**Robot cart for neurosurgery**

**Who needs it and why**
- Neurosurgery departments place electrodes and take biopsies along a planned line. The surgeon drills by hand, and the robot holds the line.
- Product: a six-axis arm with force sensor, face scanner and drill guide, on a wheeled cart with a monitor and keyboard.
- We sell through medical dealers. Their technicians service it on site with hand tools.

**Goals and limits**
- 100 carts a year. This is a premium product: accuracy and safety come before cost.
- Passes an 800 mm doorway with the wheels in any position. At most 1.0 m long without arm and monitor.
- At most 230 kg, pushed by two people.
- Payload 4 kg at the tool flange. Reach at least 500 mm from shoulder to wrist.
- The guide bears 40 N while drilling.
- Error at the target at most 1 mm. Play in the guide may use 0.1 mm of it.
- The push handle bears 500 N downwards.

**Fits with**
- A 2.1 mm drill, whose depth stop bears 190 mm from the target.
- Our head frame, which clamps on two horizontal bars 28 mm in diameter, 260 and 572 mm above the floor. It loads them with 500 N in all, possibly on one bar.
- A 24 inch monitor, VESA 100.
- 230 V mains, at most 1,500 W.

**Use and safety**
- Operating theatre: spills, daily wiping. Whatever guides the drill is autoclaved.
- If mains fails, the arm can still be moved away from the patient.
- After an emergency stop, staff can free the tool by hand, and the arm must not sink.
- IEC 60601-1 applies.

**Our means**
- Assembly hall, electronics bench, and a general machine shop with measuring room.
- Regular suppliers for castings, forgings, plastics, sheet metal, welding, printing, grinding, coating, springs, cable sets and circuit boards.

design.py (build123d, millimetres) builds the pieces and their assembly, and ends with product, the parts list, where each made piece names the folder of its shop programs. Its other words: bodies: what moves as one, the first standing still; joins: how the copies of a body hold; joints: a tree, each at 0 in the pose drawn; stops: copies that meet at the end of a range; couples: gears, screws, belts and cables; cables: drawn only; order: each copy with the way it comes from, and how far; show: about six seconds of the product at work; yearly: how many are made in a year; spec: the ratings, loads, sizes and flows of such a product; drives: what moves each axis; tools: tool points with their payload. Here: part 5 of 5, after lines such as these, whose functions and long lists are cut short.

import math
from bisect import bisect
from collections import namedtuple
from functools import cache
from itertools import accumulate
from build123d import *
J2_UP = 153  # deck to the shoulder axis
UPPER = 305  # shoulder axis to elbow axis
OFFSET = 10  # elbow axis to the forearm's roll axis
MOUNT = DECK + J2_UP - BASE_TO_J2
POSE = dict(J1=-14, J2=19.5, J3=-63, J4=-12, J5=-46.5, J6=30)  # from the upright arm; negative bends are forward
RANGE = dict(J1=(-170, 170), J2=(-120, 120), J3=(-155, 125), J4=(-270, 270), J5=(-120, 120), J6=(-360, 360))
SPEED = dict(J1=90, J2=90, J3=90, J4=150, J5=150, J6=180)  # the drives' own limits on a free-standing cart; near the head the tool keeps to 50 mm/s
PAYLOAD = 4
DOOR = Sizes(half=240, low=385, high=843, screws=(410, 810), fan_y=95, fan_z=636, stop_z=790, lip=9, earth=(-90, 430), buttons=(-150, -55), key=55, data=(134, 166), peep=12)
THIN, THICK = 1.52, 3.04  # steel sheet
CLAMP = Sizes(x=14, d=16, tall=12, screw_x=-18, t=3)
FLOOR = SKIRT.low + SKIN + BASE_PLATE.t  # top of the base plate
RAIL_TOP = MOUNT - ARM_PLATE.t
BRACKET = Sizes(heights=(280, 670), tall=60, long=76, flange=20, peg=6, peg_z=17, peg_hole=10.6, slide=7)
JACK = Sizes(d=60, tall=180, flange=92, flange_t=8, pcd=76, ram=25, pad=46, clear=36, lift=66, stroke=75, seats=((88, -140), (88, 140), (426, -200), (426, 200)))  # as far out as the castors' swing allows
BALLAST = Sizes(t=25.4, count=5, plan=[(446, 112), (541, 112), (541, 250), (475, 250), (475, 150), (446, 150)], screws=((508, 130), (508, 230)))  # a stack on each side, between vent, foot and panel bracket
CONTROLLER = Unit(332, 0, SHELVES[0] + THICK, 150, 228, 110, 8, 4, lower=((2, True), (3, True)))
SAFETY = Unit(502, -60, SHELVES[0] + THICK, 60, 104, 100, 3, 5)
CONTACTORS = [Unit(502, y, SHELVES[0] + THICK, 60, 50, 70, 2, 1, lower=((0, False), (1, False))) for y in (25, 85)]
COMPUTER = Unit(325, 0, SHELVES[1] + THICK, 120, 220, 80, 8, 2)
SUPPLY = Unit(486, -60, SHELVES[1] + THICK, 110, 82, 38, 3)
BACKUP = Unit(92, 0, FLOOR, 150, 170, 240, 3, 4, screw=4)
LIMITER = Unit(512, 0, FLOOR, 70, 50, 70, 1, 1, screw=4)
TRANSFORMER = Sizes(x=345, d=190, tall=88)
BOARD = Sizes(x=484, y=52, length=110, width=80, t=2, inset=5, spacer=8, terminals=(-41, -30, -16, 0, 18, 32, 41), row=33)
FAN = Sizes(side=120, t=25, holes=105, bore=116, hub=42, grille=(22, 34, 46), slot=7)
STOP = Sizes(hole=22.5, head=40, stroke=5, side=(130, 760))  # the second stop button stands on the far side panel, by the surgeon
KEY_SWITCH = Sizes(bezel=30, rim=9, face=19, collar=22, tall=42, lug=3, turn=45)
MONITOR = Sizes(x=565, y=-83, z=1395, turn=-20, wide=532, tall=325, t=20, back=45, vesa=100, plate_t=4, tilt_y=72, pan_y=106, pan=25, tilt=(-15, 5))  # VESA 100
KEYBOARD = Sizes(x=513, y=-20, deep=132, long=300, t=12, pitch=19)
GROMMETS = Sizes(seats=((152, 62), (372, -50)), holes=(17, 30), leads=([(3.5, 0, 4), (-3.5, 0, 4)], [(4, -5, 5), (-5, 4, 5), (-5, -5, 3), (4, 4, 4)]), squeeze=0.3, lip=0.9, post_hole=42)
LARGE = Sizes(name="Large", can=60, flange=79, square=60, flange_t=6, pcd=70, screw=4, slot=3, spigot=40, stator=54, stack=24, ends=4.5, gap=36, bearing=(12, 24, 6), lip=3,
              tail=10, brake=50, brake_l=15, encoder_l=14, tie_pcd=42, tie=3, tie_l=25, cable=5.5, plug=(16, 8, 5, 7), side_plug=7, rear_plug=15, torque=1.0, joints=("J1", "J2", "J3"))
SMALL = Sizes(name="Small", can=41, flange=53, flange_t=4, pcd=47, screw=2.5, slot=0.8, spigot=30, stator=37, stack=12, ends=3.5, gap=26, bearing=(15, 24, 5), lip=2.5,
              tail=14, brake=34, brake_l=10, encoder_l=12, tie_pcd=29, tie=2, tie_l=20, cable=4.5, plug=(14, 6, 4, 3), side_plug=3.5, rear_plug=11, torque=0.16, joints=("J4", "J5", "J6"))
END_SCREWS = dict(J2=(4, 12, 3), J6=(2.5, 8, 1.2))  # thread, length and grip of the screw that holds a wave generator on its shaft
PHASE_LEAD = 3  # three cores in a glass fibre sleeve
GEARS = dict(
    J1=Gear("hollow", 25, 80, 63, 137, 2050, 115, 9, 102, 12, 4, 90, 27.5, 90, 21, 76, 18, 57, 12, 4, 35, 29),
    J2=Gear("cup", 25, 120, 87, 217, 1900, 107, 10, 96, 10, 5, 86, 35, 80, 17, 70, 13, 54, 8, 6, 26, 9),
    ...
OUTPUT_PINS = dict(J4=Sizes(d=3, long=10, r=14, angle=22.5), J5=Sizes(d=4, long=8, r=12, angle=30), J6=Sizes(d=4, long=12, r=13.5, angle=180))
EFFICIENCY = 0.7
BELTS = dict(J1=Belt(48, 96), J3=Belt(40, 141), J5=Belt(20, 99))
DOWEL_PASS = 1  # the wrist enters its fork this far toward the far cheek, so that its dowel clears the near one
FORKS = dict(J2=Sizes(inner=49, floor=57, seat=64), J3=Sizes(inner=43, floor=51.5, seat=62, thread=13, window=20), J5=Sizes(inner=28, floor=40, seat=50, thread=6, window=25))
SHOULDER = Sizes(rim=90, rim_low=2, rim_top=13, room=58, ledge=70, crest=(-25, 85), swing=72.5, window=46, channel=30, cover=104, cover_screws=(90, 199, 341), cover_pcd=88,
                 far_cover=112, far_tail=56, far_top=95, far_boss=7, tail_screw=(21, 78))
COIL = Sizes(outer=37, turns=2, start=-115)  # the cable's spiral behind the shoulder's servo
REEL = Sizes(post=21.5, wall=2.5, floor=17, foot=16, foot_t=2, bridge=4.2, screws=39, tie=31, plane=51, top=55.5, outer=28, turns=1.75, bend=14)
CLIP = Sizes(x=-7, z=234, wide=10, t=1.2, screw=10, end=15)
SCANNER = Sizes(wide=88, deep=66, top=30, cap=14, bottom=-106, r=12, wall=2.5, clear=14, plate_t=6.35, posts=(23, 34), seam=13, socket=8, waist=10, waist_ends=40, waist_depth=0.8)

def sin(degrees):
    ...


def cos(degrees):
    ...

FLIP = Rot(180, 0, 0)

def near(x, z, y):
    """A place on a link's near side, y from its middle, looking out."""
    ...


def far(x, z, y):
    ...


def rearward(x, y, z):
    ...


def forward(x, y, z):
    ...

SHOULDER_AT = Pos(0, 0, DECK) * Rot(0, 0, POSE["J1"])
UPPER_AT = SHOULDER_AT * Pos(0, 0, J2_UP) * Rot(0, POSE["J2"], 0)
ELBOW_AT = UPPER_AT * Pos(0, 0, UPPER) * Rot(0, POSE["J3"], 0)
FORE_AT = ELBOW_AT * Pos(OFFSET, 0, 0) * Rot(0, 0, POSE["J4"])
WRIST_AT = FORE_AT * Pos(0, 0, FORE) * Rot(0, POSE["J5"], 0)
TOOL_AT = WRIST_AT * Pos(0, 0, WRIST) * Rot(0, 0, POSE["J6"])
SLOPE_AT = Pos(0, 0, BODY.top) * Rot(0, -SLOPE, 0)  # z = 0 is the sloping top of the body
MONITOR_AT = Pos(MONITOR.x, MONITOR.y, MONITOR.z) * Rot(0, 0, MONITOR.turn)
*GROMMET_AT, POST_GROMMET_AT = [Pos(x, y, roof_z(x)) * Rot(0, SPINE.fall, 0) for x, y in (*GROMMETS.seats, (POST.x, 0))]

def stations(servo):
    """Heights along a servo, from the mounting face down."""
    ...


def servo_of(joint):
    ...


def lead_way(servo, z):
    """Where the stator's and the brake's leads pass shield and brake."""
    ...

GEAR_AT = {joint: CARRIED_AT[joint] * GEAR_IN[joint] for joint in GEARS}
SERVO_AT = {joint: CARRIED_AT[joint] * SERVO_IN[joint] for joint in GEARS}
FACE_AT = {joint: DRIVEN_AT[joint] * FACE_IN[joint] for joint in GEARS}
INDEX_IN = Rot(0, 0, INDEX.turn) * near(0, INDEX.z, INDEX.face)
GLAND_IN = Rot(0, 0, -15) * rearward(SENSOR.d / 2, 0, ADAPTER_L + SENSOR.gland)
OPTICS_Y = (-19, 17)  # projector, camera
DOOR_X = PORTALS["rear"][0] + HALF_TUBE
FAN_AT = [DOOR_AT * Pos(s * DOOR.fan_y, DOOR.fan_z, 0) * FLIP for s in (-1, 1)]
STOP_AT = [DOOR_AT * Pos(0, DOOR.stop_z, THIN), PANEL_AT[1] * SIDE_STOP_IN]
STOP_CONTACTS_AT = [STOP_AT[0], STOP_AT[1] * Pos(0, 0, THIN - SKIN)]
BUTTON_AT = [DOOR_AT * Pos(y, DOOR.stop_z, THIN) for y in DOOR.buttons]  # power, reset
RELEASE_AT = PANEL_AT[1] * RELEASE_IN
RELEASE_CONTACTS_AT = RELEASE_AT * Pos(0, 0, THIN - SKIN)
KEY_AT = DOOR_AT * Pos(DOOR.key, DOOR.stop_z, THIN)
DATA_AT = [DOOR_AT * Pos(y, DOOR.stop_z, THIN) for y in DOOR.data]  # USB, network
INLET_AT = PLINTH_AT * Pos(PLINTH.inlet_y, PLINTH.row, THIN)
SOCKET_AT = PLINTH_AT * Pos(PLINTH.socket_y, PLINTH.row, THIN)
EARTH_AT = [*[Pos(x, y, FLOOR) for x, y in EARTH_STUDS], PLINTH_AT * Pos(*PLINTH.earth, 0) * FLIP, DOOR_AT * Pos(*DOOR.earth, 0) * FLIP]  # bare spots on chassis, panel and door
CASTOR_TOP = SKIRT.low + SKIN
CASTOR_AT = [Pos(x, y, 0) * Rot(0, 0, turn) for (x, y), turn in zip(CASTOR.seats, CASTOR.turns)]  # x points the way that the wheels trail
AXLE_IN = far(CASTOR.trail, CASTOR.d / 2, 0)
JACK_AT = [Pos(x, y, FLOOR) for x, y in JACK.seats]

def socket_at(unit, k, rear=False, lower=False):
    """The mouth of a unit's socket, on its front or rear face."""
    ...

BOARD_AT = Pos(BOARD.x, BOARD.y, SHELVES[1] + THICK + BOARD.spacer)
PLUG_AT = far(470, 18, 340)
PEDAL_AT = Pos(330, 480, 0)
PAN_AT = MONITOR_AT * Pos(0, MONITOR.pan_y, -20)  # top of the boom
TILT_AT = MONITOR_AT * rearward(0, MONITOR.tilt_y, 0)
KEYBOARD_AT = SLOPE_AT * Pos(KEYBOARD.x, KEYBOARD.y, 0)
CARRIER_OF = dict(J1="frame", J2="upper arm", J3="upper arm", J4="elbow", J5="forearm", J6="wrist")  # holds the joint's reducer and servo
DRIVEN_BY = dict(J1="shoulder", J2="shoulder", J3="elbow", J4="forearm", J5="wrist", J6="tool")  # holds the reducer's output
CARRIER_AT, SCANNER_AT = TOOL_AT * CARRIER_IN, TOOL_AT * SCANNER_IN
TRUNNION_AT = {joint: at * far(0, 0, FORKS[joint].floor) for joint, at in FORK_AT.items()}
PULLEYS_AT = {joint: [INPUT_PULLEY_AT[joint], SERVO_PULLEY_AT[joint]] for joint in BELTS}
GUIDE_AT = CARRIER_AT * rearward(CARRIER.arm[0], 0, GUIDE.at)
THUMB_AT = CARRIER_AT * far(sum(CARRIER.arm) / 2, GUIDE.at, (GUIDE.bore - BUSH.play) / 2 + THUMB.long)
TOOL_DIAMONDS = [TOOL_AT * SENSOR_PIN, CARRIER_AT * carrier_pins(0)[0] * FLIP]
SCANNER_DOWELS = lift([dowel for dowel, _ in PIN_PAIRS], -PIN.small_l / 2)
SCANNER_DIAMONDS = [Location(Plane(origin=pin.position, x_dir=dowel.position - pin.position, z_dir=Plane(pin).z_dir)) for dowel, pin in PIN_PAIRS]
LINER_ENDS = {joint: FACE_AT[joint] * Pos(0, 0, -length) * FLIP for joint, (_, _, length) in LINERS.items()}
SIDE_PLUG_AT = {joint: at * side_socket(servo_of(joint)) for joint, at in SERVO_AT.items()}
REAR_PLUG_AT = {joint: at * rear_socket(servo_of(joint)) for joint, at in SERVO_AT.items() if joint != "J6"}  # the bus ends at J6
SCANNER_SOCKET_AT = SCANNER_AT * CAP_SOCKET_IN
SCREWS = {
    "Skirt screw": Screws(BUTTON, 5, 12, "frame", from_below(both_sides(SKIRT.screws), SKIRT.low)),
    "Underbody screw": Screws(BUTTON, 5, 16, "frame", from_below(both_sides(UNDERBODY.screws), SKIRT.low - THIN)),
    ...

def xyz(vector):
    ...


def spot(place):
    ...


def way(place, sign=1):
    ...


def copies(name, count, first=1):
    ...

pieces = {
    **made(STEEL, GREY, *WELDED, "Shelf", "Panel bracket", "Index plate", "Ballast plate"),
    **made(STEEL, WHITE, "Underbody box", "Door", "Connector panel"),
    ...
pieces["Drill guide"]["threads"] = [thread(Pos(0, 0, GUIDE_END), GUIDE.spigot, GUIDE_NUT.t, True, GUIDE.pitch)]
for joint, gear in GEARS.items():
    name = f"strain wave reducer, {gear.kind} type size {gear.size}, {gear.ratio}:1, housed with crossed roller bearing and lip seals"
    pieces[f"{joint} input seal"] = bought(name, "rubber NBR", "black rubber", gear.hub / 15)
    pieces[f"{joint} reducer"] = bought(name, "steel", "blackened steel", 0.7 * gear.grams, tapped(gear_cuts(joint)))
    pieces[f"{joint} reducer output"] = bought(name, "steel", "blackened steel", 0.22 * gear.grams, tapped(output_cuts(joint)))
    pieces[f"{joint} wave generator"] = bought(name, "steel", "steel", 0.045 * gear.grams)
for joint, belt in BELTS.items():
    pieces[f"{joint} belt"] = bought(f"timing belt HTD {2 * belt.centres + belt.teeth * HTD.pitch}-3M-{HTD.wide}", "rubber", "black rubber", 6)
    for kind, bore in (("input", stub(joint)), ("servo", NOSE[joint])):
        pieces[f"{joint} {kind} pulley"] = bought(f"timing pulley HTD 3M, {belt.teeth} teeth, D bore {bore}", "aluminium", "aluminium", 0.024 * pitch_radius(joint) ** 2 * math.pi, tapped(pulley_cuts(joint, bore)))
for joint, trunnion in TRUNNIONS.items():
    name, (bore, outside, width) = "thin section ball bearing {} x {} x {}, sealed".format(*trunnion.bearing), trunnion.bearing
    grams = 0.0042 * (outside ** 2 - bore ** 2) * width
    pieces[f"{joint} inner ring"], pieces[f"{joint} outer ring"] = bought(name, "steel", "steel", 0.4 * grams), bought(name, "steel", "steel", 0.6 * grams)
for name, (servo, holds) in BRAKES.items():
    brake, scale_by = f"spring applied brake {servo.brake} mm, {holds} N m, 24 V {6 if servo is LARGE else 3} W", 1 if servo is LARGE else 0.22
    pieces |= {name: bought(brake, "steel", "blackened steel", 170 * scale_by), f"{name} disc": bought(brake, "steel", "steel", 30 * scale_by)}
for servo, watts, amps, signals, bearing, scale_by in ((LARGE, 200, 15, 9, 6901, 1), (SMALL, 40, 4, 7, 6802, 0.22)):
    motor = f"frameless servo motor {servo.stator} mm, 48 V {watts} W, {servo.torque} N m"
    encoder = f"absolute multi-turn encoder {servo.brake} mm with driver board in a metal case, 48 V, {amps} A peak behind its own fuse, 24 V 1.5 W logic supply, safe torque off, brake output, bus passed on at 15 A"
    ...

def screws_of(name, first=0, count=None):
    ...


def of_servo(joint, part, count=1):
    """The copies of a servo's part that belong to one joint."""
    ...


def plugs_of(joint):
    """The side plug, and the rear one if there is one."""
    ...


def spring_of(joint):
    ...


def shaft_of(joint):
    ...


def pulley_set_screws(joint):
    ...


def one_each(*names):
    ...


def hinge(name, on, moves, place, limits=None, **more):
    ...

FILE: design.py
bodies = {
    "frame": ["Base plate-1"],
    "shoulder": one_each("Turntable", "Stop lug", "Cable sleeve", "Base liner", "Base liner bush", "Shoulder", "Window grip", "Index plate", "Hub dowel", "Drive hub", "Grease plug", "Shoulder trunnion", "Shoulder cover", "Far shoulder cover", "J2 inner ring"),
    "upper arm": one_each("Upper arm", "Cable tie", "Elbow trunnion", "J3 cable bush", "Upper arm cover", "Far upper arm cover", "J2 outer ring", "J3 inner ring"),
    "elbow": one_each("Elbow", "J3 outer ring"),
    "forearm": one_each("Forearm", "J4 output dowel", "Elbow liner", "Port plug", "Cable mount", "Wrist trunnion", "Cable clip", "J5 inner ring", "Forearm cover", "Far forearm cover") + copies("Elbow liner bush", 2),
    "wrist": one_each("Wrist", "J5 output dowel", "Wrist reel", "Reel tie", "J5 outer ring"),
    "tool": one_each("Tool flange", "J6 output dowel", "Flange dowel", "Adapter", "Force sensor", "Sensor plate", "Sensor gland", "Scanner carrier", "Drill guide", "Guide nut", "Guide bush", "Guide set screw",
                     "Optical plate", "Lead bush", "Projector", "Camera", "Scanner case", "Projector window", "Camera window", "Scanner cap", "Scanner socket", "Scanner socket nut", "Scanner plug")
    + copies("Insert", 4) + ["Tool dowel-1"] + copies("Tool diamond pin", len(TOOL_DIAMONDS)) + copies("Scanner dowel", len(SCANNER_DOWELS)) + copies("Scanner diamond pin", len(SCANNER_DIAMONDS)),
    "monitor head": ["Monitor head-1"],
    "monitor": one_each("Monitor plate", "Monitor", "Screen")}
for name, group in SCREWS.items():
    if group.body:
        bodies[group.body] += screws_of(name)

welds = [(upright, "Base plate-1") for portal in ("Front", "Middle", "Rear") for upright in copies(f"{portal} upright", 2)]
welds += [(rail, upright) for portal in ("Middle", "Rear") for rail in copies(f"{portal} rail", 3) for upright in copies(f"{portal} upright", 2)]
welds += [(f"Side rail-{k}", other) for k in (1, 2) for other in (f"Front upright-{k}", "Middle rail-3", "Rear rail-3", "Arm plate-1")]
welds += [(f"Handle bearer-{k}", f"Rear upright-{k}") for k in (1, 2)] + [(lug, "Base plate-1") for lug in copies("Nose lug", 2)] + [("Stud beam-1", "Base plate-1"), ("Stud beam-1", "Arm plate-1")]
joins = [[*pair, "weld"] for pair in welds]  # MIG fillets of 4 mm
joins += [[bracket, "Side panel-1" if k < 4 else "Far side panel-1", "glue"] for k, bracket in enumerate(copies("Panel bracket", 8))]
joins += [[block, "Nose cover-1", "glue"] for block in one_each("Nose block", "Far nose block")] + [[window, "Scanner case-1", "glue"] for window in one_each("Projector window", "Camera window")]
joins += [[grommet, "Deck-1", "snap"] for grommet in one_each("Grommet", "Cord grommet", "Post grommet")]
joins += [[strip, "Deck-1", "glue"] for strip in one_each("Seam strip", "Far seam strip")] + [["Lead collar-1", "Arm plate-1", "press"], ["Post cap-1", "Post-1", "press"]]
joins += [[insert, "Scanner case-1", "press"] for insert in copies("Insert", 4)]  # they are knurled and melted in
joins += [["Hub dowel-1", "Shoulder-1", "press"], ["Stop post-1", "Base-1", "press"], ["Stop buffer-1", "Stop post-1", "press"], ["Stop lug-1", "Turntable-1", "press"]]
joins += [[pin, seat, "press"] for pin, seat in zip([*copies("Tool diamond pin", 2), "Tool dowel-1"], one_each("Adapter", "Scanner carrier", "Scanner carrier"))]
joins += [[f"{joint} output dowel-1", link, "press"] for joint, link in zip(OUTPUT_PINS, one_each("Forearm", "Wrist", "Tool flange"))]
joins += [[f"{joint} output dowel-1", f"{joint} reducer output-1", "glue"] for joint in OUTPUT_PINS]  # retaining compound takes the play out of the reducer's hole
joins += [[pin, "Optical plate-1", "press"] for pin in copies("Scanner dowel", len(SCANNER_DOWELS)) + copies("Scanner diamond pin", len(SCANNER_DIAMONDS))]
joins += [["Window grip-1", "Shoulder-1", "press"], ["Cable tie-1", "Large can-2", "tie"], ["Base liner bush-1", "Base liner-1", "glue"], *[[bush, "Elbow liner-1", "glue"] for bush in copies("Elbow liner bush", 2)]]
joins += [["Cable sleeve-1", "Turntable-1", "press"], ["Grease plug-1", "J2 reducer output-1", "press"], ["J3 cable bush-1", "Elbow trunnion-1", "snap"], ["Reel tie-1", "Wrist reel-1", "tie"]]
joins += [["Lead bush-1", "Optical plate-1", "glue"], ["Cable mount-1", "Forearm-1", "glue"]]
joins += [["Mains connector-1", "Mains inlet-1", "press"]]
joins += [["Keyboard-1", "Deck-1", "rests"], ["Port plug-1", "Forearm-1", "snap"], ["Flange dowel-1", "Tool flange-1", "press"],
          ["Base liner-1", "J1 reducer output-1", "glue"], ["Elbow liner-1", "J4 reducer output-1", "glue"]]
for joint, link, inner in (("J2", "Shoulder", "Upper arm"), ("J3", "Elbow", "Elbow")):
    joins += [[f"{joint} inner ring-1", f"{link} trunnion-1", "press"], [f"{joint} outer ring-1", f"{inner}-1", "press"]]
joins += [["J5 inner ring-1", "Wrist trunnion-1", "press"], ["J5 outer ring-1", "Wrist-1", "glue"]]  # the outer ring slides in, and retaining compound keeps it from creeping

LINKS = ("frame", "shoulder", "upper arm", "elbow", "forearm", "wrist", "tool")
AXES = dict(J1=SHOULDER_AT, J2=UPPER_AT * far(0, 0, 0), J3=ELBOW_AT * far(0, 0, 0), J4=FACE_AT["J4"], J5=WRIST_AT * far(0, 0, 0), J6=TOOL_AT)
joints = [hinge(joint, LINKS[k], LINKS[k + 1], at, [end - POSE[joint] for end in RANGE[joint]]) for k, (joint, at) in enumerate(AXES.items())]
couples, drives, stops = [], [], []
for joint, gear in GEARS.items():
    servo, carrier, shaft, rotor = servo_of(joint), CARRIER_OF[joint], shaft_of(joint), f"{joint} rotor"
    (can,), (shield,), (stator,), (magnets,) = [of_servo(joint, part) for part in ("can", "shield", "stator", "rotor")]
    generator, turning = f"{joint} wave generator-1", f"{joint} input" if joint in BELTS else rotor
    bodies[carrier] += [f"{joint} reducer-1", can, shield, stator, *of_servo(joint, "windings"), *of_servo(joint, "phase bush"), *of_servo(joint, "brake"), *of_servo(joint, "encoder"), *of_servo(joint, "outer ring", 2), *of_servo(joint, "tie screw", 3)]
    bodies[carrier] += [f"{joint} input seal-1", spring_of(joint), *plugs_of(joint)]
    bodies[DRIVEN_BY[joint]].append(f"{joint} reducer output-1")
    bodies[rotor] = [shaft, magnets, *of_servo(joint, "brake disc"), *of_servo(joint, "encoder ring"), *of_servo(joint, "inner ring", 2)]
    bodies.setdefault(turning, []).append(generator)
    joins += [[stator, can, "glue"], [shield, can, "press"], [magnets, shaft, "glue"], *[[inner, shaft, "press"] for inner in of_servo(joint, "inner ring", 2)],
              [of_servo(joint, "outer ring", 2)[0], can, "glue"], *[[*of_servo(joint, part), shaft, "glue"] for part in ("brake disc", "encoder ring")],
              *[[plug, *of_servo(joint, "encoder"), "press"] for plug in plugs_of(joint)]]
    if joint in END_SCREWS:
        bodies[rotor].append(f"{joint} end screw-1")
    if joint not in BELTS:  # retaining compound takes the play out of the flat
        joins.append([generator, shaft, "glue"])
    joints.append(hinge(rotor, carrier, rotor, SERVO_AT[joint]))
    couples.append(dict(follows=turning, drive=joint, ratio=-gear.ratio, between=[generator, f"{joint} reducer output-1"], unit=True))
    if joint in BELTS:
        bodies[carrier].append(f"{joint} belt-1")
        bodies[turning] += [f"{joint} input pulley-1", pulley_set_screws(joint)[0]]
        bodies[rotor] += [f"{joint} servo pulley-1", pulley_set_screws(joint)[1]]
        joints.append(hinge(turning, carrier, turning, GEAR_AT[joint]))
        couples.append(dict(follows=rotor, drive=turning, between=[f"{joint} servo pulley-1", f"{joint} input pulley-1"], belt=f"{joint} belt-1"))
    torque = servo.torque * gear.ratio * EFFICIENCY
    drives.append(dict(joint=joint, by=[stator, magnets], rated=round(min(torque, gear.rated), 1), peak=round(min(3 * torque, gear.peak), 1), speed=SPEED[joint], brake=True))
for k, (castor, jack) in enumerate(zip(CASTOR_AT, JACK_AT), 1):
    bodies |= {f"castor {k}": [f"Castor hood-{k}", f"Castor pedal-{k}"], f"wheel {k}": [f"Castor wheels-{k}", *copies("Castor tyre", 2, 2 * k - 1)], f"foot {k}": [f"Jack ram-{k}", f"Foot-{k}", f"Foot nut-{k}"]}
    joints += [hinge(f"swivel {k}", "frame", f"castor {k}", castor * Pos(0, 0, CASTOR_TOP - 20)), hinge(f"wheel {k}", f"castor {k}", f"wheel {k}", castor * AXLE_IN),
               dict(name=f"foot {k}", type="slide", on="frame", moves=f"foot {k}", at=spot(jack), axis=[0, 0, -1], range=[0, JACK.stroke])]
    stops += [dict(joint=f"foot {k}", at=end, between=[f"Jack ram-{k}", f"Jack body-{k}"]) for end in (0, JACK.stroke)]
    drives.append(dict(joint=f"foot {k}", by=[f"Jack body-{k}", f"Jack ram-{k}"], rated=1500, peak=1500, speed=8, brake=True))
for k, at in enumerate(FAN_AT, 1):
    bodies[f"fan {k}"] = [f"Fan rotor-{k}"]
    joints.append(hinge(f"fan {k}", "frame", f"fan {k}", at * Pos(0, 0, 10)))
by_hand = [hinge("pan", "frame", "monitor head", PAN_AT, (-MONITOR.pan, MONITOR.pan), holds_by=["Monitor head-1", "Monitor boom-1"]),
           hinge("tilt", "monitor head", "monitor", TILT_AT, MONITOR.tilt, holds_by=["Monitor plate-1", "Monitor head-1"])]
for kind, names, places in (("Stop", ("stop", "side stop"), STOP_AT), ("Push", ("power", "reset"), BUTTON_AT), ("Release", ("release",), [RELEASE_AT])):
    for k, (name, at) in enumerate(zip(names, places), 1):
        bodies[f"{name} button"] = [f"{kind} button head-{k}"]
        by_hand.append(dict(name=name, type="slide", on="frame", moves=f"{name} button", at=spot(at), axis=way(at, -1), range=[0, STOP.stroke], holds_by=[f"{kind} button head-{k}", f"{kind} button body-{k}"]))
joints += by_hand
stops += [dict(joint=joint["name"], at=end, between=joint["holds_by"]) for joint in by_hand for end in joint["range"]]
bodies["key"] = ["Key switch lock-1"]
joints.append(hinge("key", "frame", "key", KEY_AT, (-KEY_SWITCH.turn, KEY_SWITCH.turn), holds_by=one_each("Key switch lock", "Key switch body")))


# ---------------------------------------------------------------- order of assembly
def put(names, place=Location(), travel=40, sign=1):
    """The copies come in along the z axis of place."""
    return {"put": [names] if isinstance(names, str) else names, "from": way(place, sign), "travel": travel}


def put_by(names, *moves):
    """Straight moves from the copies' places out into the open."""
    return {"put": [names] if isinstance(names, str) else names, "path": [list(move) for move in moves]}


def drive_in(name, first=0, count=None, draw=0, then=()):
    """One step for each way that the screws point. Screws inside the cart are drawn back, and then leave by further moves."""
    group, steps = SCREWS[name], {}
    for copy, place in zip(screws_of(name, first, count), group.places[first:]):
        back = draw or group.length + 1
        step = put_by([], [v * back for v in way(place)], *then) if then else put([], place, back)
        steps.setdefault(tuple(round(v, 2) for v in way(place)), step)["put"].append(copy)
    return list(steps.values())


def aside(name, steps, place=Location(), travel=40, sign=1):
    """A group is built on the bench and then put in."""
    return [dict(group=name, steps=steps), put("@" + name, place, travel, sign)]


def first(names):
    return {"put": [names] if isinstance(names, str) else names}


BELOW, FRONT, REAR, NEAR, FAR = FLIP, forward(0, 0, 0), rearward(0, 0, 0), near(0, 0, 0), far(0, 0, 0)


def servo_steps(joint):
    at, part = SERVO_AT[joint], lambda name, count=1: of_servo(joint, name, count)
    bearings = [list(pair) for pair in zip(part("inner ring", 2), part("outer ring", 2))]
    armature = [first(shaft_of(joint)), put(part("rotor"), at, 70, -1), put(bearings[0], at, 25), put(bearings[1], at, 35, -1)]
    return [first(part("can")), put(part("stator") + part("windings"), at, 50, -1), *aside(f"{joint} armature", armature, at, 70, -1),
            *aside(f"{joint} shield", [first(part("shield")), put(spring_of(joint), at, 15)], at, 35, -1), put(part("phase bush"), at, 20, -1), put(part("brake") + part("brake disc"), at, 25, -1), put(part("encoder") + part("encoder ring"), at, 10, -1),
            *drive_in(f"{servo_of(joint).name} tie screw", 3 * servo_of(joint).joints.index(joint), 3)]


def reducer_of(joint):
    return one_each(f"{joint} reducer", f"{joint} reducer output", f"{joint} wave generator", f"{joint} input seal")


def with_pulley(joint, k):
    """The reducer (0) or the servo (1) of a belt drive, with its pulley."""
    pulley = put(f"{joint} {('input', 'servo')[k]} pulley-1", PULLEYS_AT[joint][k], 15, (-1, 1)[k])
    return [*(servo_steps(joint) if k else [first(reducer_of(joint))]), pulley, *drive_in("Pulley set screw", 2 * list(BELTS).index(joint) + k, 1)]


def geared_servo(joint):
    return [*servo_steps(joint), put(reducer_of(joint), GEAR_AT[joint], 20), *drive_in("J6 end screw" if joint == "J6" else f"{joint} servo screw")]


def plug_in(joint, past=0):
    """past: the side plug comes in by the window behind the servo, and passes this far beside the encoder."""
    (side, *rear), at, deep = plugs_of(joint), SERVO_AT[joint], servo_of(joint).plug[2] + 1
    out, back = Vector(way(SIDE_PLUG_AT[joint])), Vector(way(at, -1))
    beside = put_by(side, *map(xyz, (out * deep, back * past, out * -20, back * 160))) if past else put(side, SIDE_PLUG_AT[joint], 40)
    return [beside, *[put(plug, at, 60, -1) for plug in rear]]


def belt_on(joint):  # the endless belt is laid over its pulleys before the servo's screws are tightened
    return {"put": [f"{joint} belt-1"], "in_place": "wound"}


def close_fork(joint, trunnion, between=()):
    """The reducer comes from the near side and is screwed through the far cheek; then bearing, trunnion, servo and belt follow.
    The wrist's bearing is pressed onto its trunnion on the bench, and passes the cheek with it."""
    out, rings = TRUNNION_AT[joint], one_each(f"{joint} inner ring", f"{joint} outer ring")
    support = aside("J5 support", [first(trunnion), put(rings, out, 20, -1)], out) if joint == "J5" else [put(rings, out), put(trunnion, out)]
    return [*aside(f"{joint} gear", with_pulley(joint, 0), out, 80, -1), *drive_in(f"{joint} reducer screw"), *drive_in(f"{joint} output screw"), *between,
            *support, *drive_in(f"{joint} trunnion screw"),
            *aside(f"{joint} servo", with_pulley(joint, 1), out, 100, -1), *drive_in(f"{joint} servo screw"), belt_on(joint), *plug_in(joint, 14)]


def earth_stud(k):
    return [*drive_in("Earth screw", k, 1), *[put(copy, FRONT) for copy in (f"Toothed washer-{k + 1}", f"Earth tag-{k + 1}", f"Earth nut-{k - 1}")]]


def button_in(kind, k, at):
    return [put([f"{kind} button body-{k}", f"{kind} button head-{k}"], at), put(f"{kind} button contacts-{k}", at, 40, -1)]


def side_panel_on(name, s, steps):
    return [dict(group=name, steps=steps), put_by("@" + name, (-BRACKET.slide, 0, 0), (0, s * 140, 0))]


upper_arm_steps = [first("Upper arm-1"), put(reducer_of("J2"), GEAR_AT["J2"], 60), *drive_in("J2 reducer screw"), put(one_each("J2 inner ring", "J2 outer ring"), TRUNNION_AT["J2"], 30)]
elbow_steps = [
    first("Elbow-1"), *aside("J4 drive", [*geared_servo("J4"), put("Elbow liner-1", FORE_AT, 95), put("Elbow liner bush-1", FORE_AT), put("Elbow liner bush-2", LINER_ENDS["J4"]), *plug_in("J4")], FORE_AT, 100),
    *drive_in("J4 reducer screw")]
wrist_steps = [first("Wrist-1"), put("J5 output dowel-1", WRIST_AT * NEAR, 20)]  # an anvil through the port backs the wall, and stops the dowel flush
hand_steps = [*aside("J6 drive", geared_servo("J6"), TOOL_AT, 85), *drive_in("J6 reducer screw"), *plug_in("J6"),
              put("Wrist reel-1", WRIST_AT * FAR, 50), *drive_in("Reel screw", draw=40), {"put": ["Reel tie-1"], "in_place": "tied"}]

shoulder_steps = [
    first("Shoulder-1"),
    *aside("J1 gear", [*with_pulley("J1", 0), put("Base liner-1", travel=85), put("Base liner bush-1", BELOW), put("Turntable-1"), *drive_in("J1 output screw"), put("Cable sleeve-1")], BELOW),
    *drive_in("Turntable screw"), put("Stop lug-1", BELOW), put("Window grip-1", SHOULDER_AT * FAR)]
arm_steps = [
    first("Base-1"), put("Stop post-1"), put("Stop buffer-1"), *aside("shoulder", shoulder_steps, travel=70), *drive_in("J1 reducer screw"),
    *aside("J1 servo", [*with_pulley("J1", 1), put("Servo plate-1", BELOW, 80), *drive_in("J1 servo screw"), *plug_in("J1")], BELOW, 150), *drive_in("Servo plate screw"), belt_on("J1"),
    *aside("upper arm", upper_arm_steps, SHOULDER_AT, 160), put("Hub dowel-1", FACE_AT["J2"]), put("Drive hub-1", FACE_AT["J2"]), *drive_in("J2 output screw"), *drive_in("Hub screw"),
    *aside("J2 servo", servo_steps("J2"), TRUNNION_AT["J2"], 110), *drive_in("J2 servo screw"), *drive_in("J2 end screw", draw=70), put("Grease plug-1", FACE_AT["J2"]), {"put": ["Cable tie-1"], "in_place": "tied"},
    put("Shoulder trunnion-1", TRUNNION_AT["J2"], 60), *drive_in("J2 trunnion screw"), *plug_in("J2"),
    *aside("elbow", elbow_steps, UPPER_AT, 130), *close_fork("J3", "Elbow trunnion-1"), put("J3 cable bush-1", TRUNNION_AT["J3"]),
    *aside("forearm", [first("Forearm-1"), put("J4 output dowel-1", FORE_AT, 20, -1)], FORE_AT), *drive_in("J4 output screw"), put("Port plug-1", FORE_AT, 120),
    dict(group="wrist", steps=wrist_steps), put_by("@wrist", way(FORE_AT * FAR, DOWEL_PASS), way(FORE_AT, 100)),
    *close_fork("J5", "Wrist trunnion-1", hand_steps), put("Cable clip-1", FORE_AT * FAR), *drive_in("Clip screw"),
    *aside("tool flange", [first("Tool flange-1"), put("J6 output dowel-1", TOOL_AT, 20, -1), put("Flange dowel-1", TOOL_AT)], TOOL_AT), *drive_in("J6 output screw"),
    put("Shoulder cover-1", SHOULDER_AT * NEAR), put("Far shoulder cover-1", SHOULDER_AT * FAR), *drive_in("Shoulder cover screw"), *drive_in("Far shoulder cover screw"),
    put("Index plate-1", SHOULDER_AT * INDEX_IN), *drive_in("Index screw"),
    put("Upper arm cover-1", UPPER_AT * NEAR), put("Far upper arm cover-1", UPPER_AT * FAR), *drive_in("Upper arm cover screw"),
    put("Forearm cover-1", FORE_AT * NEAR), put("Far forearm cover-1", FORE_AT * FAR), *drive_in("Forearm cover screw"), put("Cable mount-1", FORE_AT * REAR)]
scanner_steps = [
    *aside("carrier", [first("Scanner carrier-1"), put(["Tool dowel-1", "Tool diamond pin-2"], TOOL_AT, 20, -1)], TOOL_AT), *drive_in("Carrier screw"),
    *aside("optics", [first("Optical plate-1"), put(one_each("Scanner dowel", "Scanner diamond pin"), SCANNER_AT * REAR), put("Lead bush-1", SCANNER_AT * REAR),
                      put(copies("Scanner dowel", 2, 2) + copies("Scanner diamond pin", 2, 2), SCANNER_AT * FRONT), put(one_each("Projector", "Camera"), SCANNER_AT * FRONT),
                      *drive_in("Optic screw")], SCANNER_AT * FRONT, 50), *drive_in("Tongue screw"),
    *aside("scanner case", [first("Scanner case-1"), put(copies("Insert", 4), SCANNER_AT * REAR, 30), put(one_each("Projector window", "Camera window"), SCANNER_AT * FRONT)], SCANNER_AT * FRONT, 130),
    *drive_in("Scanner case screw"), *aside("scanner cap", [first("Scanner cap-1"), put("Scanner socket-1", SCANNER_SOCKET_AT), put("Scanner socket nut-1", SCANNER_SOCKET_AT, 30, -1)], SCANNER_SOCKET_AT),
    *drive_in("Scanner cap screw"), put("Scanner plug-1", SCANNER_SOCKET_AT),
    put("Drill guide-1", GUIDE_AT, 40, -1), put_by("Guide nut-1", way(GUIDE_AT, 7), way(TOOL_AT, 4), way(THUMB_AT, 50)), put("Guide bush-1", GUIDE_AT, 130), put("Guide set screw-1", THUMB_AT, 20)]
door_steps = [
    first("Door-1"), *[put([f"Fan frame-{k}", f"Fan rotor-{k}"], FRONT) for k in (1, 2)], *drive_in("Fan screw"), put(copies("Fan nut", 8), FRONT, 12),
    *button_in("Stop", 1, REAR), *[step for k in (1, 2) for step in button_in("Push", k, REAR)], put(one_each("Key switch body", "Key switch lock"), REAR), put("Key switch contacts-1", FRONT),
    put(one_each("USB socket", "Network socket"), REAR), put(copies("Data socket nut", 2), FRONT), *earth_stud(3)]
connector_steps = [first("Connector panel-1"), put("Mains inlet-1", REAR), *drive_in("Inlet screw"), put(copies("Inlet nut", 2), FRONT, 30), put("Pedal socket-1", REAR), put("Socket nut-1", FRONT), *earth_stud(2)]
OUT = (0, -500, 0)


def shelf_in(k, steps):
    name = f"shelf {k + 1}"
    return [dict(group=name, steps=[first(f"Shelf-{k + 1}"), *steps]), put_by("@" + name, (0, 0, 5), (420, 0, 0)),
            *drive_in("Shelf screw", 4 * k, 2, 30, then=[(-60, 0, 0), OUT]), *drive_in("Shelf screw", 4 * k + 2, 2, then=[(100, 0, 0)])]


order = [
    first("Base plate-1"), put([copy for name in ("Front upright", "Middle upright", "Rear upright", "Nose lug") for copy in copies(name, 2)]), put("Stud beam-1", FRONT),
    put(copies("Middle rail", 3) + copies("Rear rail", 3), REAR, 60), put(copies("Side rail", 2), travel=200), put("Arm plate-1", travel=200), put(copies("Handle bearer", 2)),
    put("Skirt-1", BELOW), *drive_in("Skirt screw"), put("Underbody box-1", BELOW), *drive_in("Underbody screw"),
    *[put([f"Castor {part}-{k}" for part in ("stem", "hood", "pedal", "wheels")] + copies("Castor tyre", 2, 2 * k - 1), BELOW) for k in (1, 2, 3, 4)],
    *[put_by(plate, (0, 0, 10), (0, s * 250, 0)) for k, s in enumerate((-1, 1)) for plate in copies("Ballast plate", BALLAST.count, 1 + k * BALLAST.count)], *drive_in("Ballast bolt"),
    *[put_by([f"Jack body-{k}", f"Jack ram-{k}"], (0, 0, 130), (0, math.copysign(250, y), 0)) for k, (_, y) in enumerate(JACK.seats, 1)], *drive_in("Jack screw", draw=200, then=[OUT]),
    *[step for k in (1, 2, 3, 4) for step in aside(f"foot {k}", [first(f"Foot-{k}"), put(f"Foot nut-{k}")], BELOW, 20)],
    put_by("Transformer-1", (0, 0, 6), (400, 0, 0)), *drive_in("Transformer bolt"), put_by("Inrush limiter-1", (0, 0, 6), (250, 0, 0)), *drive_in("Limiter screw", draw=90, then=[(250, 0, 0)]),
    *[put_by(copies(name, 2), (0, 0, 130), (450, 0, 0)) for name in ("Toothed washer", "Earth tag")], *drive_in("Earth screw", 0, 2, 130, [(450, 0, 0)]),
    *drive_in("Panel peg"), put(copies("Stud", 2), FRONT), put_by(copies("Stud washer", 2), (70, 0, 0), OUT), *drive_in("Stud screw", draw=80, then=[OUT]),
    put_by("Backup supply-1", (0, 0, 200), OUT), *drive_in("Backup screw", draw=230, then=[OUT]),
    *shelf_in(0, [put(one_each("Controller", "Safety module") + copies("Contactor", 2)), *drive_in("Unit screw", 0, 16)]),
    *shelf_in(1, [put(one_each("Computer", "Power supply")), *drive_in("Unit screw", 16), put(copies("Board spacer", 4)), put("Safety board-1"), *drive_in("Board screw")]),
    put("Post flange-1"), *drive_in("Post flange screw"), put("Lead collar-1"),
    *aside("deck", [first("Deck-1"), put(one_each("Grommet", "Cord grommet", "Post grommet"), POST_GROMMET_AT, 10)], travel=200),
    put(copies("Handle spacer", 4), SLOPE_AT), put("Handle-1"), *drive_in("Handle bolt", 0, 2, 130, [OUT]), *drive_in("Handle bolt", 2, 2, 130, [(0, 500, 0)]), put("Post-1", travel=200), *drive_in("Post set screw"),
    *aside("arm", arm_steps, FRONT, 400), put_by("Locating screw-1", (0, 0, -90), (60, 0, 0), OUT), put_by("Locating screw-2", (0, 0, -90), OUT), *drive_in("Base bolt"),
    put_by("Cable clamp-1", (0, 0, -70), (80, 0, 0), OUT), *drive_in("Clamp screw", draw=70, then=[(80, 0, 0), OUT]),
    put(one_each("Seam strip", "Far seam strip"), FRONT, 200), *aside("nose", [first("Nose cover-1"), put(one_each("Nose block", "Far nose block"), REAR, 80)], FRONT, 200), *drive_in("Upper nose screw"), *drive_in("Lower nose screw"), *drive_in("Stud stop screw"),
    *side_panel_on("side", -1, [first("Side panel-1"), put(copies("Panel bracket", 4), FAR, 100)]),
    *side_panel_on("far side", 1, [first("Far side panel-1"), put(copies("Panel bracket", 4, 5), NEAR, 100), *button_in("Stop", 2, STOP_AT[1]), *button_in("Release", 1, RELEASE_AT)]), *drive_in("Bracket screw"),
    dict(group="connectors", steps=connector_steps), put_by("@connectors", (0, 0, 14), (80, 0, 0)), *drive_in("Connector panel screw"), *aside("door", door_steps, REAR, 120), *drive_in("Door screw"),
    *aside("adapter", [first("Adapter-1"), put("Tool diamond pin-1", TOOL_AT)], TOOL_AT), *drive_in("Adapter screw"), put(one_each("Force sensor", "Sensor plate", "Sensor gland"), TOOL_AT), *drive_in("Sensor screw"),
    *scanner_steps,
    put(one_each("Monitor link", "Monitor boom", "Boom cover", "Monitor head", "Monitor plate"), travel=70), *drive_in("Collar set screw"), put("Post cap-1"),
    put(one_each("Monitor", "Screen"), MONITOR_AT * NEAR), *drive_in("Monitor screw"),
    put("Keyboard-1"), put("Mains connector-1", REAR), put("Mains plug-1", FAR), put("Pedal plug-1", REAR), put("Pedal-1", FAR)]


# ---------------------------------------------------------------- cables
# 230 V mains, 10 A: cord with locking connector -> inlet with fuse and switch -> inrush limiter -> isolation transformer -> backup supply, which the power button switches.
#   The limiter's 10 ohm keep the first half wave under 30 A; its relay bridges them after 0.3 s, and drops out at each dip of the mains.
# 230 V backed up, 4.3 A: backup supply -> controller (800 W), computer, monitor and 24 V supply. Arm, brakes and jacks work on for some minutes without mains.
# Earth: from the inlet to screws of its own in chassis, connector panel and door; from the chassis' second screw to the cases of backup supply, controller,
#   computer and 24 V supply; from the controller through the bus to the case of every servo.
# 48 V, limited to 12.5 A: controller -> first poles of two contactors in series -> the controller's arm socket -> one bus from servo to servo, J1 to J6, plugged at both ends of each length.
#   The supply ramps up after the contactors have closed, so they never switch on to empty capacitors. Each servo's driver board lies in its encoder's case,
#   and feeds motor (13 A peak for J1 to J3, 3 A for J4 to J6) and brake (24 V, 0.25 A) through a fuse of its own. Every power wire and contact bears the whole 12.5 A.
#   The bus is loose, greased, thin-walled PTFE wires in a braided sleeve, which bear twisting as a jacketed cable would not: 48 V, return and earth (1.5 mm2 up to J3, 1.0 beyond);
#   logic supply and its return, two safe torque off lines, a CAN pair and three release wires (0.14 mm2). The release wires of J2 and J3 end there, so ten wires go on to the wrist.
#   All drivers of a size are alike and take their release from contact 7, in which each joint's plug has its own wire. The crimped contacts go into their housings after threading.
#   It twists over 0.28 m at J1, winds a spiral of two turns at J2, twists on the axis of J3 and J4 (with a loop in the elbow), and winds a spiral of one and three quarter turns at J5.
# 24 V, 7 A: controller -> second poles of the two contactors -> the controller's jack drivers -> a cable to each of the four jacks (1.7 A).
#   These drivers share the arm's safe torque off lines: the jacks run only while the pedal is held, and only with the arm parked.
# 24 V, 3 A: supply -> safety board with its fuse -> two fans (0.2 A each), safety module with the contactors' coils (0.4 A) and brake release (0.9 A).
# 24 V logic, 1 A, never switched: the safety board's second fuse -> the controller's arm socket -> bus -> all six encoders and drivers (0.4 A).
#   The controller reads every joint with the pedal up, after a stop and under brake release.
# Safety module: both stop buttons and the pedal have two contacts on pulsed lines, so that a stuck contact or a crushed cord is found. When one opens, the motors
#   stop arm and jacks; 0.3 s later the module drops safe torque off, and the brakes set at rest. After a stop button it also opens both contactors, which cuts all ten drives,
#   reads their mirror contacts back, and waits for the reset button. The pedal leaves the contactors closed.
# Release button: it is dead until a stop button is latched and both contactors are read back open; only then does the safety module's relay feed it. Each of its two contacts
#   pulls one of the safety board's relays, which in series feed the first release wire, past the controller's electronics. While it is held, the brakes of J1, J4, J5 and J6 are open,
#   and the other hand swings the tool clear. J2 and J3 stay braked, so that the arm can't sink: a helper frees one of them at a time, by holding the key switch left or right as well.
# The two outer leads of the tool bear about one turn of J4 and J6 together; the controller keeps within that while they are fitted.
# From the computer: 12 V, 1.1 A and data for projector and camera; 24 V, 0.1 A and data for the force sensor; 5 V for the keyboard; video and USB for the monitor; the controller's network;
#   USB and network sockets in the door.
LINK_AT = dict(zip(LINKS, (Location(), SHOULDER_AT, UPPER_AT, ELBOW_AT, FORE_AT, WRIST_AT, TOOL_AT)))


def on(body, *points, at=None):
    """Points of a cable, in the frame of the link that carries them."""
    return [(body, ((at or LINK_AT[body]) * Pos(*p)).position) for p in points]


def leaving(place, body="frame", straight=18):
    return on(body, (0, 0, 0), (0, 0, straight), at=place)


def entering(place, body="frame", straight=18):
    return leaving(place, body, straight)[::-1]


def gripped(body, x, y, low, high):
    """A cable stands upright where a clamp holds it."""
    return [(*point, Vector(0, 0, 1)) for point in on(body, (x, y, low), (x, y, high))]


def lead(d, *runs, finish="black rubber"):
    points = [point for run in runs for point in run]
    steps = [(b[1] - a[1]).normalized() for a, b in zip(points, points[1:])]
    ways = [steps[0], steps[0], *((a + b).normalized() for a, b in zip(steps[1:], steps[2:-1])), steps[-1], steps[-1]]
    return dict(d=d, finish=finish, through=[[body, xyz(p), xyz(held[0] if held else heading)] for (body, p, *held), heading in zip(points, ways)])


def spiral():
    """Behind the shoulder's servo the bus winds inward from the shoulder to the plug that turns with the upper arm."""
    end = REAR_PLUG_AT["J2"] * forward(-LARGE.plug[0] / 2, 0, LARGE.plug[3] / 2)
    x, y, z = (SHOULDER_AT.inverse() * end * Pos(0, 0, 3)).position - Vector(0, 0, J2_UP)
    last, inner, count = math.degrees(math.atan2(z, x)) - 360 * COIL.turns, math.hypot(x, z) + LARGE.cable, 8 * COIL.turns
    turns = [(COIL.outer + (inner - COIL.outer) * k / count, COIL.start + (last - COIL.start) * k / count) for k in range(count)]
    return [("shoulder" if k < count / 2 else "upper arm", (SHOULDER_AT * Pos(r * cos(a), y, J2_UP + r * sin(a))).position) for k, (r, a) in enumerate(turns)] + entering(end, "upper arm", 3)


def wrist_spiral():
    """From the forearm's side the bus winds inward to the reel, and bends down along its post to the tie and the last plug."""
    r, inner, count = REEL, (REEL.post + SMALL.cable) / 2 + 0.2, 14
    first, last = 360 * r.turns + POSE["J5"], math.degrees(r.bend / inner)
    turns = [(r.outer + (inner - r.outer) * k / count, first + (last - first) * k / count, r.plane) for k in range(count)]
    turns += [(inner, last * (1 - sin(a)), r.plane - r.bend * (1 - cos(a))) for a in (0, 30, 60, 90)]
    return [("forearm" if k < count / 2 else "wrist", (WRIST_AT * Pos(out * sin(turn), y, -out * cos(turn))).position) for k, (out, turn, y) in enumerate(turns)]


def bus():
    side, rear = [{joint: at * Pos(0, 0, servo_of(joint).plug[3]) for joint, at in plugs.items()} for plugs in (SIDE_PLUG_AT, REAR_PLUG_AT)]
    on_can, beside = -(LARGE.can + LARGE.cable) / 2, SERVO_AT["J2"] * Pos(-(LARGE.brake + LARGE.plug[3]) / 2, 0, stations(LARGE).brake - LARGE.side_plug + LARGE.plug[1] / 2)
    clipped = [(*point, Plane(FORE_AT).z_dir) for point in on("forearm", *[(CLIP.x, FORKS["J5"].floor + CLIP.t + SMALL.cable / 2, CLIP.z + s * CLIP.wide / 2) for s in (-1, 1)])]
    return [
        lead(LARGE.cable, leaving(socket_at(CONTROLLER, 3)), on("frame", (170, -18, 500), (80, -34, 660), (48, -40, 770), (44, -42, 830)), entering(side["J1"], straight=8)),
        lead(LARGE.cable, leaving(rear["J1"]), on("frame", (86, 10, 770), (54, 4, 728), (20, 0, 742)), gripped("frame", CLAMP.x, 0, RAIL_TOP - CLAMP.tall - 3, RAIL_TOP + 3), on("frame", (2, 0, MOUNT + 85)),
             on("shoulder", (0, 0, -60), (0, 0, 10), (0, 10, 36), (0, 32, SHOULDER.window), (0, 48, SHOULDER.window), (0, 58, SHOULDER.window), (0, 66, SHOULDER.window + 1), (3, 82, 61), (7, 86, 90)), spiral()),
        lead(LARGE.cable, leaving(beside, "upper arm", 3), on("upper arm", (on_can, 54, 0), (on_can, 36, 0), (on_can, 26, 0), (on_can, 16, 11), (-19, 17, 33), (12, 16, 62), (38, 16, 104)), entering(side["J3"], "upper arm", 10)),
        lead(SMALL.cable, leaving(rear["J3"], "upper arm", 10), on("upper arm", (15, 59, 192), (8, 62, 250), (1, 61, 290), (0, 46, UPPER)),
             on("elbow", (0, 30, 0), (-8, 16, 12), (-24, 8, 42), (-29, 2, 70)), entering(side["J4"], "elbow", 5)),
        lead(SMALL.cable, leaving(rear["J4"], "elbow", 8), on("elbow", (28, 14, 48), (32, 16, 30), (18, 12, 18), (6, 5, 32), (OFFSET, 0, 56), (OFFSET, 0, 70)), on("forearm", (0, 0, 150), (0, 0, 163)), entering(side["J5"], "forearm", 2)),
        lead(SMALL.cable, leaving(rear["J5"], "forearm", 14), on("forearm", (-8.5, 34, 208), (-7.5, 42.5, 217)), clipped, on("forearm", (-8, 47, 256), (-13.5, 50, 273), (-23, 51, 286)), wrist_spiral(), entering(side["J6"], "wrist", 6))]


def stator_lead(joint):
    """The encoder's case is the servo's terminal box: the phases go on from there through brake and shield."""
    servo, z = servo_of(joint), stations(servo_of(joint))
    return lead(PHASE_LEAD, on(CARRIER_OF[joint], *[lead_way(servo, high).position for high in (z.brake, z.shield + 1)], at=SERVO_AT[joint]))


def jack_lead(k):
    x, y = JACK.seats[k]
    socket, s = socket_at(CONTROLLER, (1, 6, 0, 7)[k]), math.copysign(1, y)
    via = [(180, s * 92, 455), (110, s * 132, 415)] if k < 2 else [(219, s * 104, 464), (226, s * 118, 470), (256, s * 136, 468), (395, s * 192, 410)]
    return lead(4, leaving(socket), on("frame", *via), entering(Pos(x, y, FLOOR + JACK.tall)))


def between(d, start, via, end, straight=18, **words):
    return lead(d, leaving(start, straight=straight), on("frame", *via), entering(end, straight=straight), **words)


def behind(button):
    return button * Pos(0, 0, -THIN - 45) * FLIP


def earth_lead(start, via, end):
    return between(3, start, via, end, 8, finish="green rubber")


def terminal(k):
    """The wire's entry at one of the safety board's terminals."""
    return BOARD_AT * far(BOARD.terminals[k], BOARD.t + 4, BOARD.row + 4.6)


def tap_of_transformer(turn):
    return Pos(TRANSFORMER.x, 0, 0) * Rot(0, 0, turn) * rearward(TRANSFORMER.d / 2, 0, FLOOR + 49)


def drip_loop(socket):
    """A lead from the deck hangs below its socket and rises to it, so that nothing runs down it into the unit."""
    x, y, z = socket.position
    return on("frame", (x - 76, y, z + 16), (x - 74, y, z - 10), (x - 58, y, z - 22), (x - 40, y, z - 17), (x - 22, y, z - 4)) + entering(socket, straight=6)


def to_computer(k, *via):
    return on("frame", *via) + drip_loop(socket_at(COMPUTER, k))


def through_deck(k, bore):
    x, y, _ = GROMMETS.leads[k][bore]
    return [(*point, Vector(way(GROMMET_AT[k], -1))) for point in on("frame", (x, y, 8), (x, y, -10), at=GROMMET_AT[k])]


INLET_TABS = INLET_AT * Pos(0, 0, -24) * FLIP
TAG_AT = [at * forward(-15, 0, 1.6) for at in EARTH_AT]
cables = bus() + [stator_lead(joint) for joint in GEARS] + [jack_lead(k) for k in range(4)] + [
    lead(4, on("tool", (-SCANNER.plate_t, OPTICS_Y[1], 0), (SCANNER.top - 9, OPTICS_Y[1], 0), at=SCANNER_AT)),
    lead(3, on("tool", (-30, OPTICS_Y[0] + 11, 0), (-30, OPTICS_Y[1] - 11, 0), at=SCANNER_AT)),
    lead(4, leaving(SCANNER_SOCKET_AT * Pos(0, 0, 20), "tool", 4), on("wrist", (66, 14, 160), (98, 12, 100)), on("forearm", (60, 15, 390), (82, 20, 310), (71, 20, 194)),
         on("elbow", (70, 20, 101), (68, 25, 15), (70, 35, -77)), on("upper arm", (172, 50, 275), (172, 70, 204), (121, 90, 150)),
         on("shoulder", (137, 80, 185), (146, 70, 109), (152, 85, 60)), through_deck(0, 0), on("frame", (170, 66, 915), (222, 45, 865), (275, 10, 830), (280, 8, 770)), to_computer(5, (256, 24, 710), (202, 38, 670))),
    lead(4, leaving(TOOL_AT * GLAND_IN * Pos(0, 0, 28), "tool", 8), on("wrist", (66, 52, 66), (15, 66, 56), (-50, 66, 55)), on("forearm", (-136, 70, 230), (-113, 75, 156), (-50, 75, 125)),
         on("elbow", (47, 72, 87), (75, 60, -28)), on("upper arm", (189, 55, 296), (162, 80, 243), (116, 92, 196), (112, 92, 110)),
         on("shoulder", (140, 84, 120), (125, 92, 56)), through_deck(0, 1), on("frame", (166, 72, 912), (218, 54, 860), (268, 16, 828), (273, 14, 770)), to_computer(6, (252, 42, 712), (202, 62, 672))),
    lead(5, leaving(MONITOR_AT * Pos(-100, 32, -118) * FLIP, "monitor"), on("frame", (486, -22, 1150), (466, -26, 1075), (456, -34, 1030), (418, -43, 1024)), through_deck(1, 0),
         on("frame", (368, -44, 900), (306, -16, 858), (288, -6, 810), (286, -8, 765)), to_computer(2, (260, -24, 706), (202, -38, 670))),
    lead(5, leaving(MONITOR_AT * Pos(100, 32, -118) * FLIP, "monitor"), on("frame", (672, -92, 1170), (680, -96, 1065), (655, -84, 1003), (595, -64, 989), (520, -48, 988), (462, -40, 1006), (416, -36, 1016)), through_deck(1, 1),
         on("frame", (362, -38, 904), (298, -10, 862), (276, -4, 810), (274, -6, 765), (240, -62, 716), (150, -80, 620), (-10, -56, 470), (-52, -42, 390)), drip_loop(socket_at(BACKUP, 0))),
    lead(4, leaving(MONITOR_AT * Pos(-88, 32, -118) * FLIP, "monitor"), on("frame", (502, -16, 1200), (518, 40, 1168), (566, 160, 1150), (548, 222, 1148), (512, 240, 1122), (482, 218, 1098), (452, 160, 1072)),
         on("frame", (410, 52, 1030), (414, 4, 1002), (402, -32, 1002)), through_deck(1, 3), on("frame", (368, -36, 908), (308, -4, 862), (292, 3, 812), (290, 2, 765)), to_computer(3, (262, -6, 706), (202, -13, 670))),
    lead(3, leaving(KEYBOARD_AT * far(0, KEYBOARD.t / 2, KEYBOARD.long / 2)), on("frame", (490, 160, 985), (450, 100, 1000), (432, -10, 1000), (410, -56, 1012)), through_deck(1, 2),
         on("frame", (364, -50, 898), (300, -22, 856), (282, -14, 810), (280, -14, 765)), to_computer(1, (256, -42, 706), (202, -62, 670))),
    lead(5, leaving(socket_at(COMPUTER, 7)), on("frame", (180, 88, 590), (160, 60, 520), (190, 22, 470)), entering(socket_at(CONTROLLER, 4))),
    lead(6, leaving(socket_at(BACKUP, 1)), on("frame", (-25, 4, 345), (-5, 10, 430), (110, -40, 570), (190, -84, 606)), entering(socket_at(COMPUTER, 0))),
    lead(8, leaving(INLET_AT * Pos(0, -12, 45), straight=10), on("frame", (722, -122, 175), (712, -135, 60), (650, -154, 4.5), (579, -162, 4.5), (500, -188, 4.5), (452, -150, 4.5), (490, 20, 4.5), (470, 230, 4.5)),
         entering(PLUG_AT * FLIP)),
    between(7, INLET_TABS, [(571, -110, 234), (568, -88, 231), (588, -52, 222), (597, -24, 213), (586, -5, 209)], socket_at(LIMITER, 0, True), 10),
    between(7, socket_at(LIMITER, 0), [], tap_of_transformer(0), 8),
    earth_lead(INLET_TABS * Pos(0, 12, 0), [(572, -105, 195), (566, -76, 168)], TAG_AT[0]),
    earth_lead(INLET_TABS * Pos(0, 18, 0), [(584, -120, 200), (604, -112, 192)], TAG_AT[2]),
    earth_lead(INLET_TABS * Pos(0, -12, 0), [(556, -134, 275), (538, -150, 350), (545, -152, 410), (576, -140, 430)], TAG_AT[3]),
    earth_lead(TAG_AT[1], [(210, 85, 190), (205, 55, 300)], socket_at(BACKUP, 3, True)),
    earth_lead(TAG_AT[1], [(200, 95, 200), (180, 92, 330), (180, 62, 430), (215, 42, 458)], socket_at(CONTROLLER, 5)),
    earth_lead(TAG_AT[1], [(196, 99, 200), (176, 99, 330), (170, 60, 540), (215, 18, 606)], socket_at(COMPUTER, 4)),
    earth_lead(TAG_AT[1], [(214, 100, 200), (260, 125, 300), (380, 142, 400), (400, 138, 560), (400, 105, 598), (398, 20, 585), (402, -26, 580)], socket_at(SUPPLY, 2)),
    between(7, tap_of_transformer(175), [(212, 12, 245), (214, 15, 300)], socket_at(BACKUP, 2, True), 10),
    between(7, socket_at(BACKUP, 2), [(-28, 30, 360), (10, 20, 430), (170, -36, 456)], socket_at(CONTROLLER, 2)),
    between(6, socket_at(BACKUP, 0, True), [(250, -85, 318), (340, -138, 335), (388, -142, 430), (398, -138, 560), (396, -112, 600), (398, -88, 586)], socket_at(SUPPLY, 0), 10),
    between(3, socket_at(BACKUP, 1, True), [(260, -60, 305), (440, -145, 320), (490, -150, 460), (492, -150, 740)], behind(BUTTON_AT[0])),
    between(4, socket_at(SUPPLY, 1), [(406, -40, 594), (410, 70, 598), (426, 110, 590)], terminal(0), 8),
    between(4, terminal(1), [(453, 116, 582), (450, 138, 565), (444, 128, 525), (440, 20, 515), (436, -70, 490)], socket_at(SAFETY, 0), 8),
    between(4, terminal(2), [(466, 112, 592), (440, 118, 640), (340, 108, 664), (210, 90, 664), (120, 80, 662), (72, 84, 660)], behind(RELEASE_CONTACTS_AT), 8),
    between(4, terminal(3), [(484, 112, 590), (486, 64, 690), (500, 55, 775)], behind(KEY_AT), 8),
    between(4, terminal(4), [(501, 116, 582), (494, 138, 562), (466, 124, 510), (446, 30, 495), (438, -8, 470)], socket_at(CONTROLLER, 1, True), 8),
    between(4, socket_at(CONTROLLER, 0, True), [], socket_at(SAFETY, 2), 8),
    between(5, socket_at(CONTROLLER, 2, True), [], socket_at(CONTACTORS[0], 0), 6),
    between(5, socket_at(CONTACTORS[0], 1), [(444, 55, 428)], socket_at(CONTACTORS[1], 0), 4),
    between(5, socket_at(CONTACTORS[1], 1), [(441, 72, 447)], socket_at(CONTROLLER, 3, True), 4),
    between(4, socket_at(CONTROLLER, 2, True, True), [], socket_at(CONTACTORS[0], 0, lower=True), 6),
    between(4, socket_at(CONTACTORS[0], 1, lower=True), [(444, 55, 400)], socket_at(CONTACTORS[1], 0, lower=True), 4),
    between(4, socket_at(CONTACTORS[1], 1, lower=True), [(441, 76, 412)], socket_at(CONTROLLER, 3, True, True), 4),
    between(4, socket_at(SAFETY, 4, True), [(562, 0, 444)], socket_at(CONTACTORS[0], 0, True), 8),
    between(4, socket_at(SAFETY, 3, True), [(572, -16, 456), (574, 56, 440)], socket_at(CONTACTORS[1], 0, True), 8),
    between(4, socket_at(SAFETY, 0, True), [(562, -116, 450), (542, -138, 420), (528, -132, 330), (520, -40, 285), (555, 90, 242)], SOCKET_AT * Pos(0, 0, -15) * FLIP, 8),
    between(4, socket_at(SAFETY, 1, True), [(570, -102, 464), (544, -138, 490), (528, -140, 580), (500, -50, 690), (505, -6, 772)], behind(STOP_AT[0]), 8),
    between(3, socket_at(SAFETY, 2, True), [(578, -96, 474), (548, -146, 494), (534, -148, 585), (512, -62, 700), (515, -55, 776)], behind(BUTTON_AT[1]), 8),
    between(4, socket_at(SAFETY, 1), [(440, -52, 490), (380, 60, 520), (290, 100, 505), (210, 104, 500), (150, 108, 540), (128, 108, 690), (126, 126, 748)], behind(STOP_CONTACTS_AT[1]), 6),
    *[between(4, socket_at(COMPUTER, k, True), [(440, 10 + 40 * k, 640), (490, y - 4, 715), (515, y, 778)], at * Pos(0, 0, -30) * FLIP) for k, (y, at) in enumerate(zip(DOOR.data, DATA_AT))],
    lead(5, leaving(SOCKET_AT * Pos(0, 0, 48), straight=10), on("frame", (724, 106, 175), (736, 150, 45), (742, 260, 3), (700, 390, 3), (560, 470, 3)), entering(PEDAL_AT * rearward(52, 0, 8))),
    *[lead(2.5, leaving(terminal(5 + k), straight=8), on("frame", (519 + 10 * k, 108, 585), (532, y + 12, 606)), entering(forward(DOOR_X - FAN.t, y, DOOR.fan_z - 53), straight=10)) for k, y in enumerate((-DOOR.fan_y + 36, DOOR.fan_y - 36))]]

product = {
    "name": "Neurosurgical robot cart",
    "yearly": 100,
    "pieces": pieces,
    "bodies": bodies,
    "joins": joins,
    "joints": joints,
    "stops": stops,
    "couples": couples,
    "drives": drives,
    "tools": [{"on": "Tool flange-1", "at": spot(TOOL_AT), "payload_kg": PAYLOAD}],
    "cables": cables,
    "order": order,
    "show": [{"move": {f"foot {k}": JACK.lift for k in (1, 2, 3, 4)}, "seconds": 0.8},
             {"move": dict(J1=-20, J2=-35, J3=-10, J4=20, J5=-25, J6=-30), "seconds": 1.3},
             {"move": dict(J1=50, J2=-40, J3=-5, J4=-25, J5=-30, J6=10), "seconds": 1.3},
             {"move": dict(J1=30, J2=-62, J3=-22, J4=55, J5=50, J6=-60), "seconds": 1.3},
             {"move": dict(J1=-10, J2=-58, J3=-28, J4=-40, J5=55, J6=35), "seconds": 1.2},
             {"move": dict.fromkeys(POSE, 0), "seconds": 1.2}],
    "spec": {"grams": 220000, "volts": 230, "watts": 1500, "mates": [["Monitor plate-1", "VESA 100"]],
             "loads": [{"on": "Handle-1", "newtons": 500, "way": [0, 0, -1]}, {"on": "Stud-2", "newtons": 500, "way": [0, 0, -1]}, {"on": "Drill guide-1", "newtons": 10 * PAYLOAD, "way": [0, 0, -1]}]}}
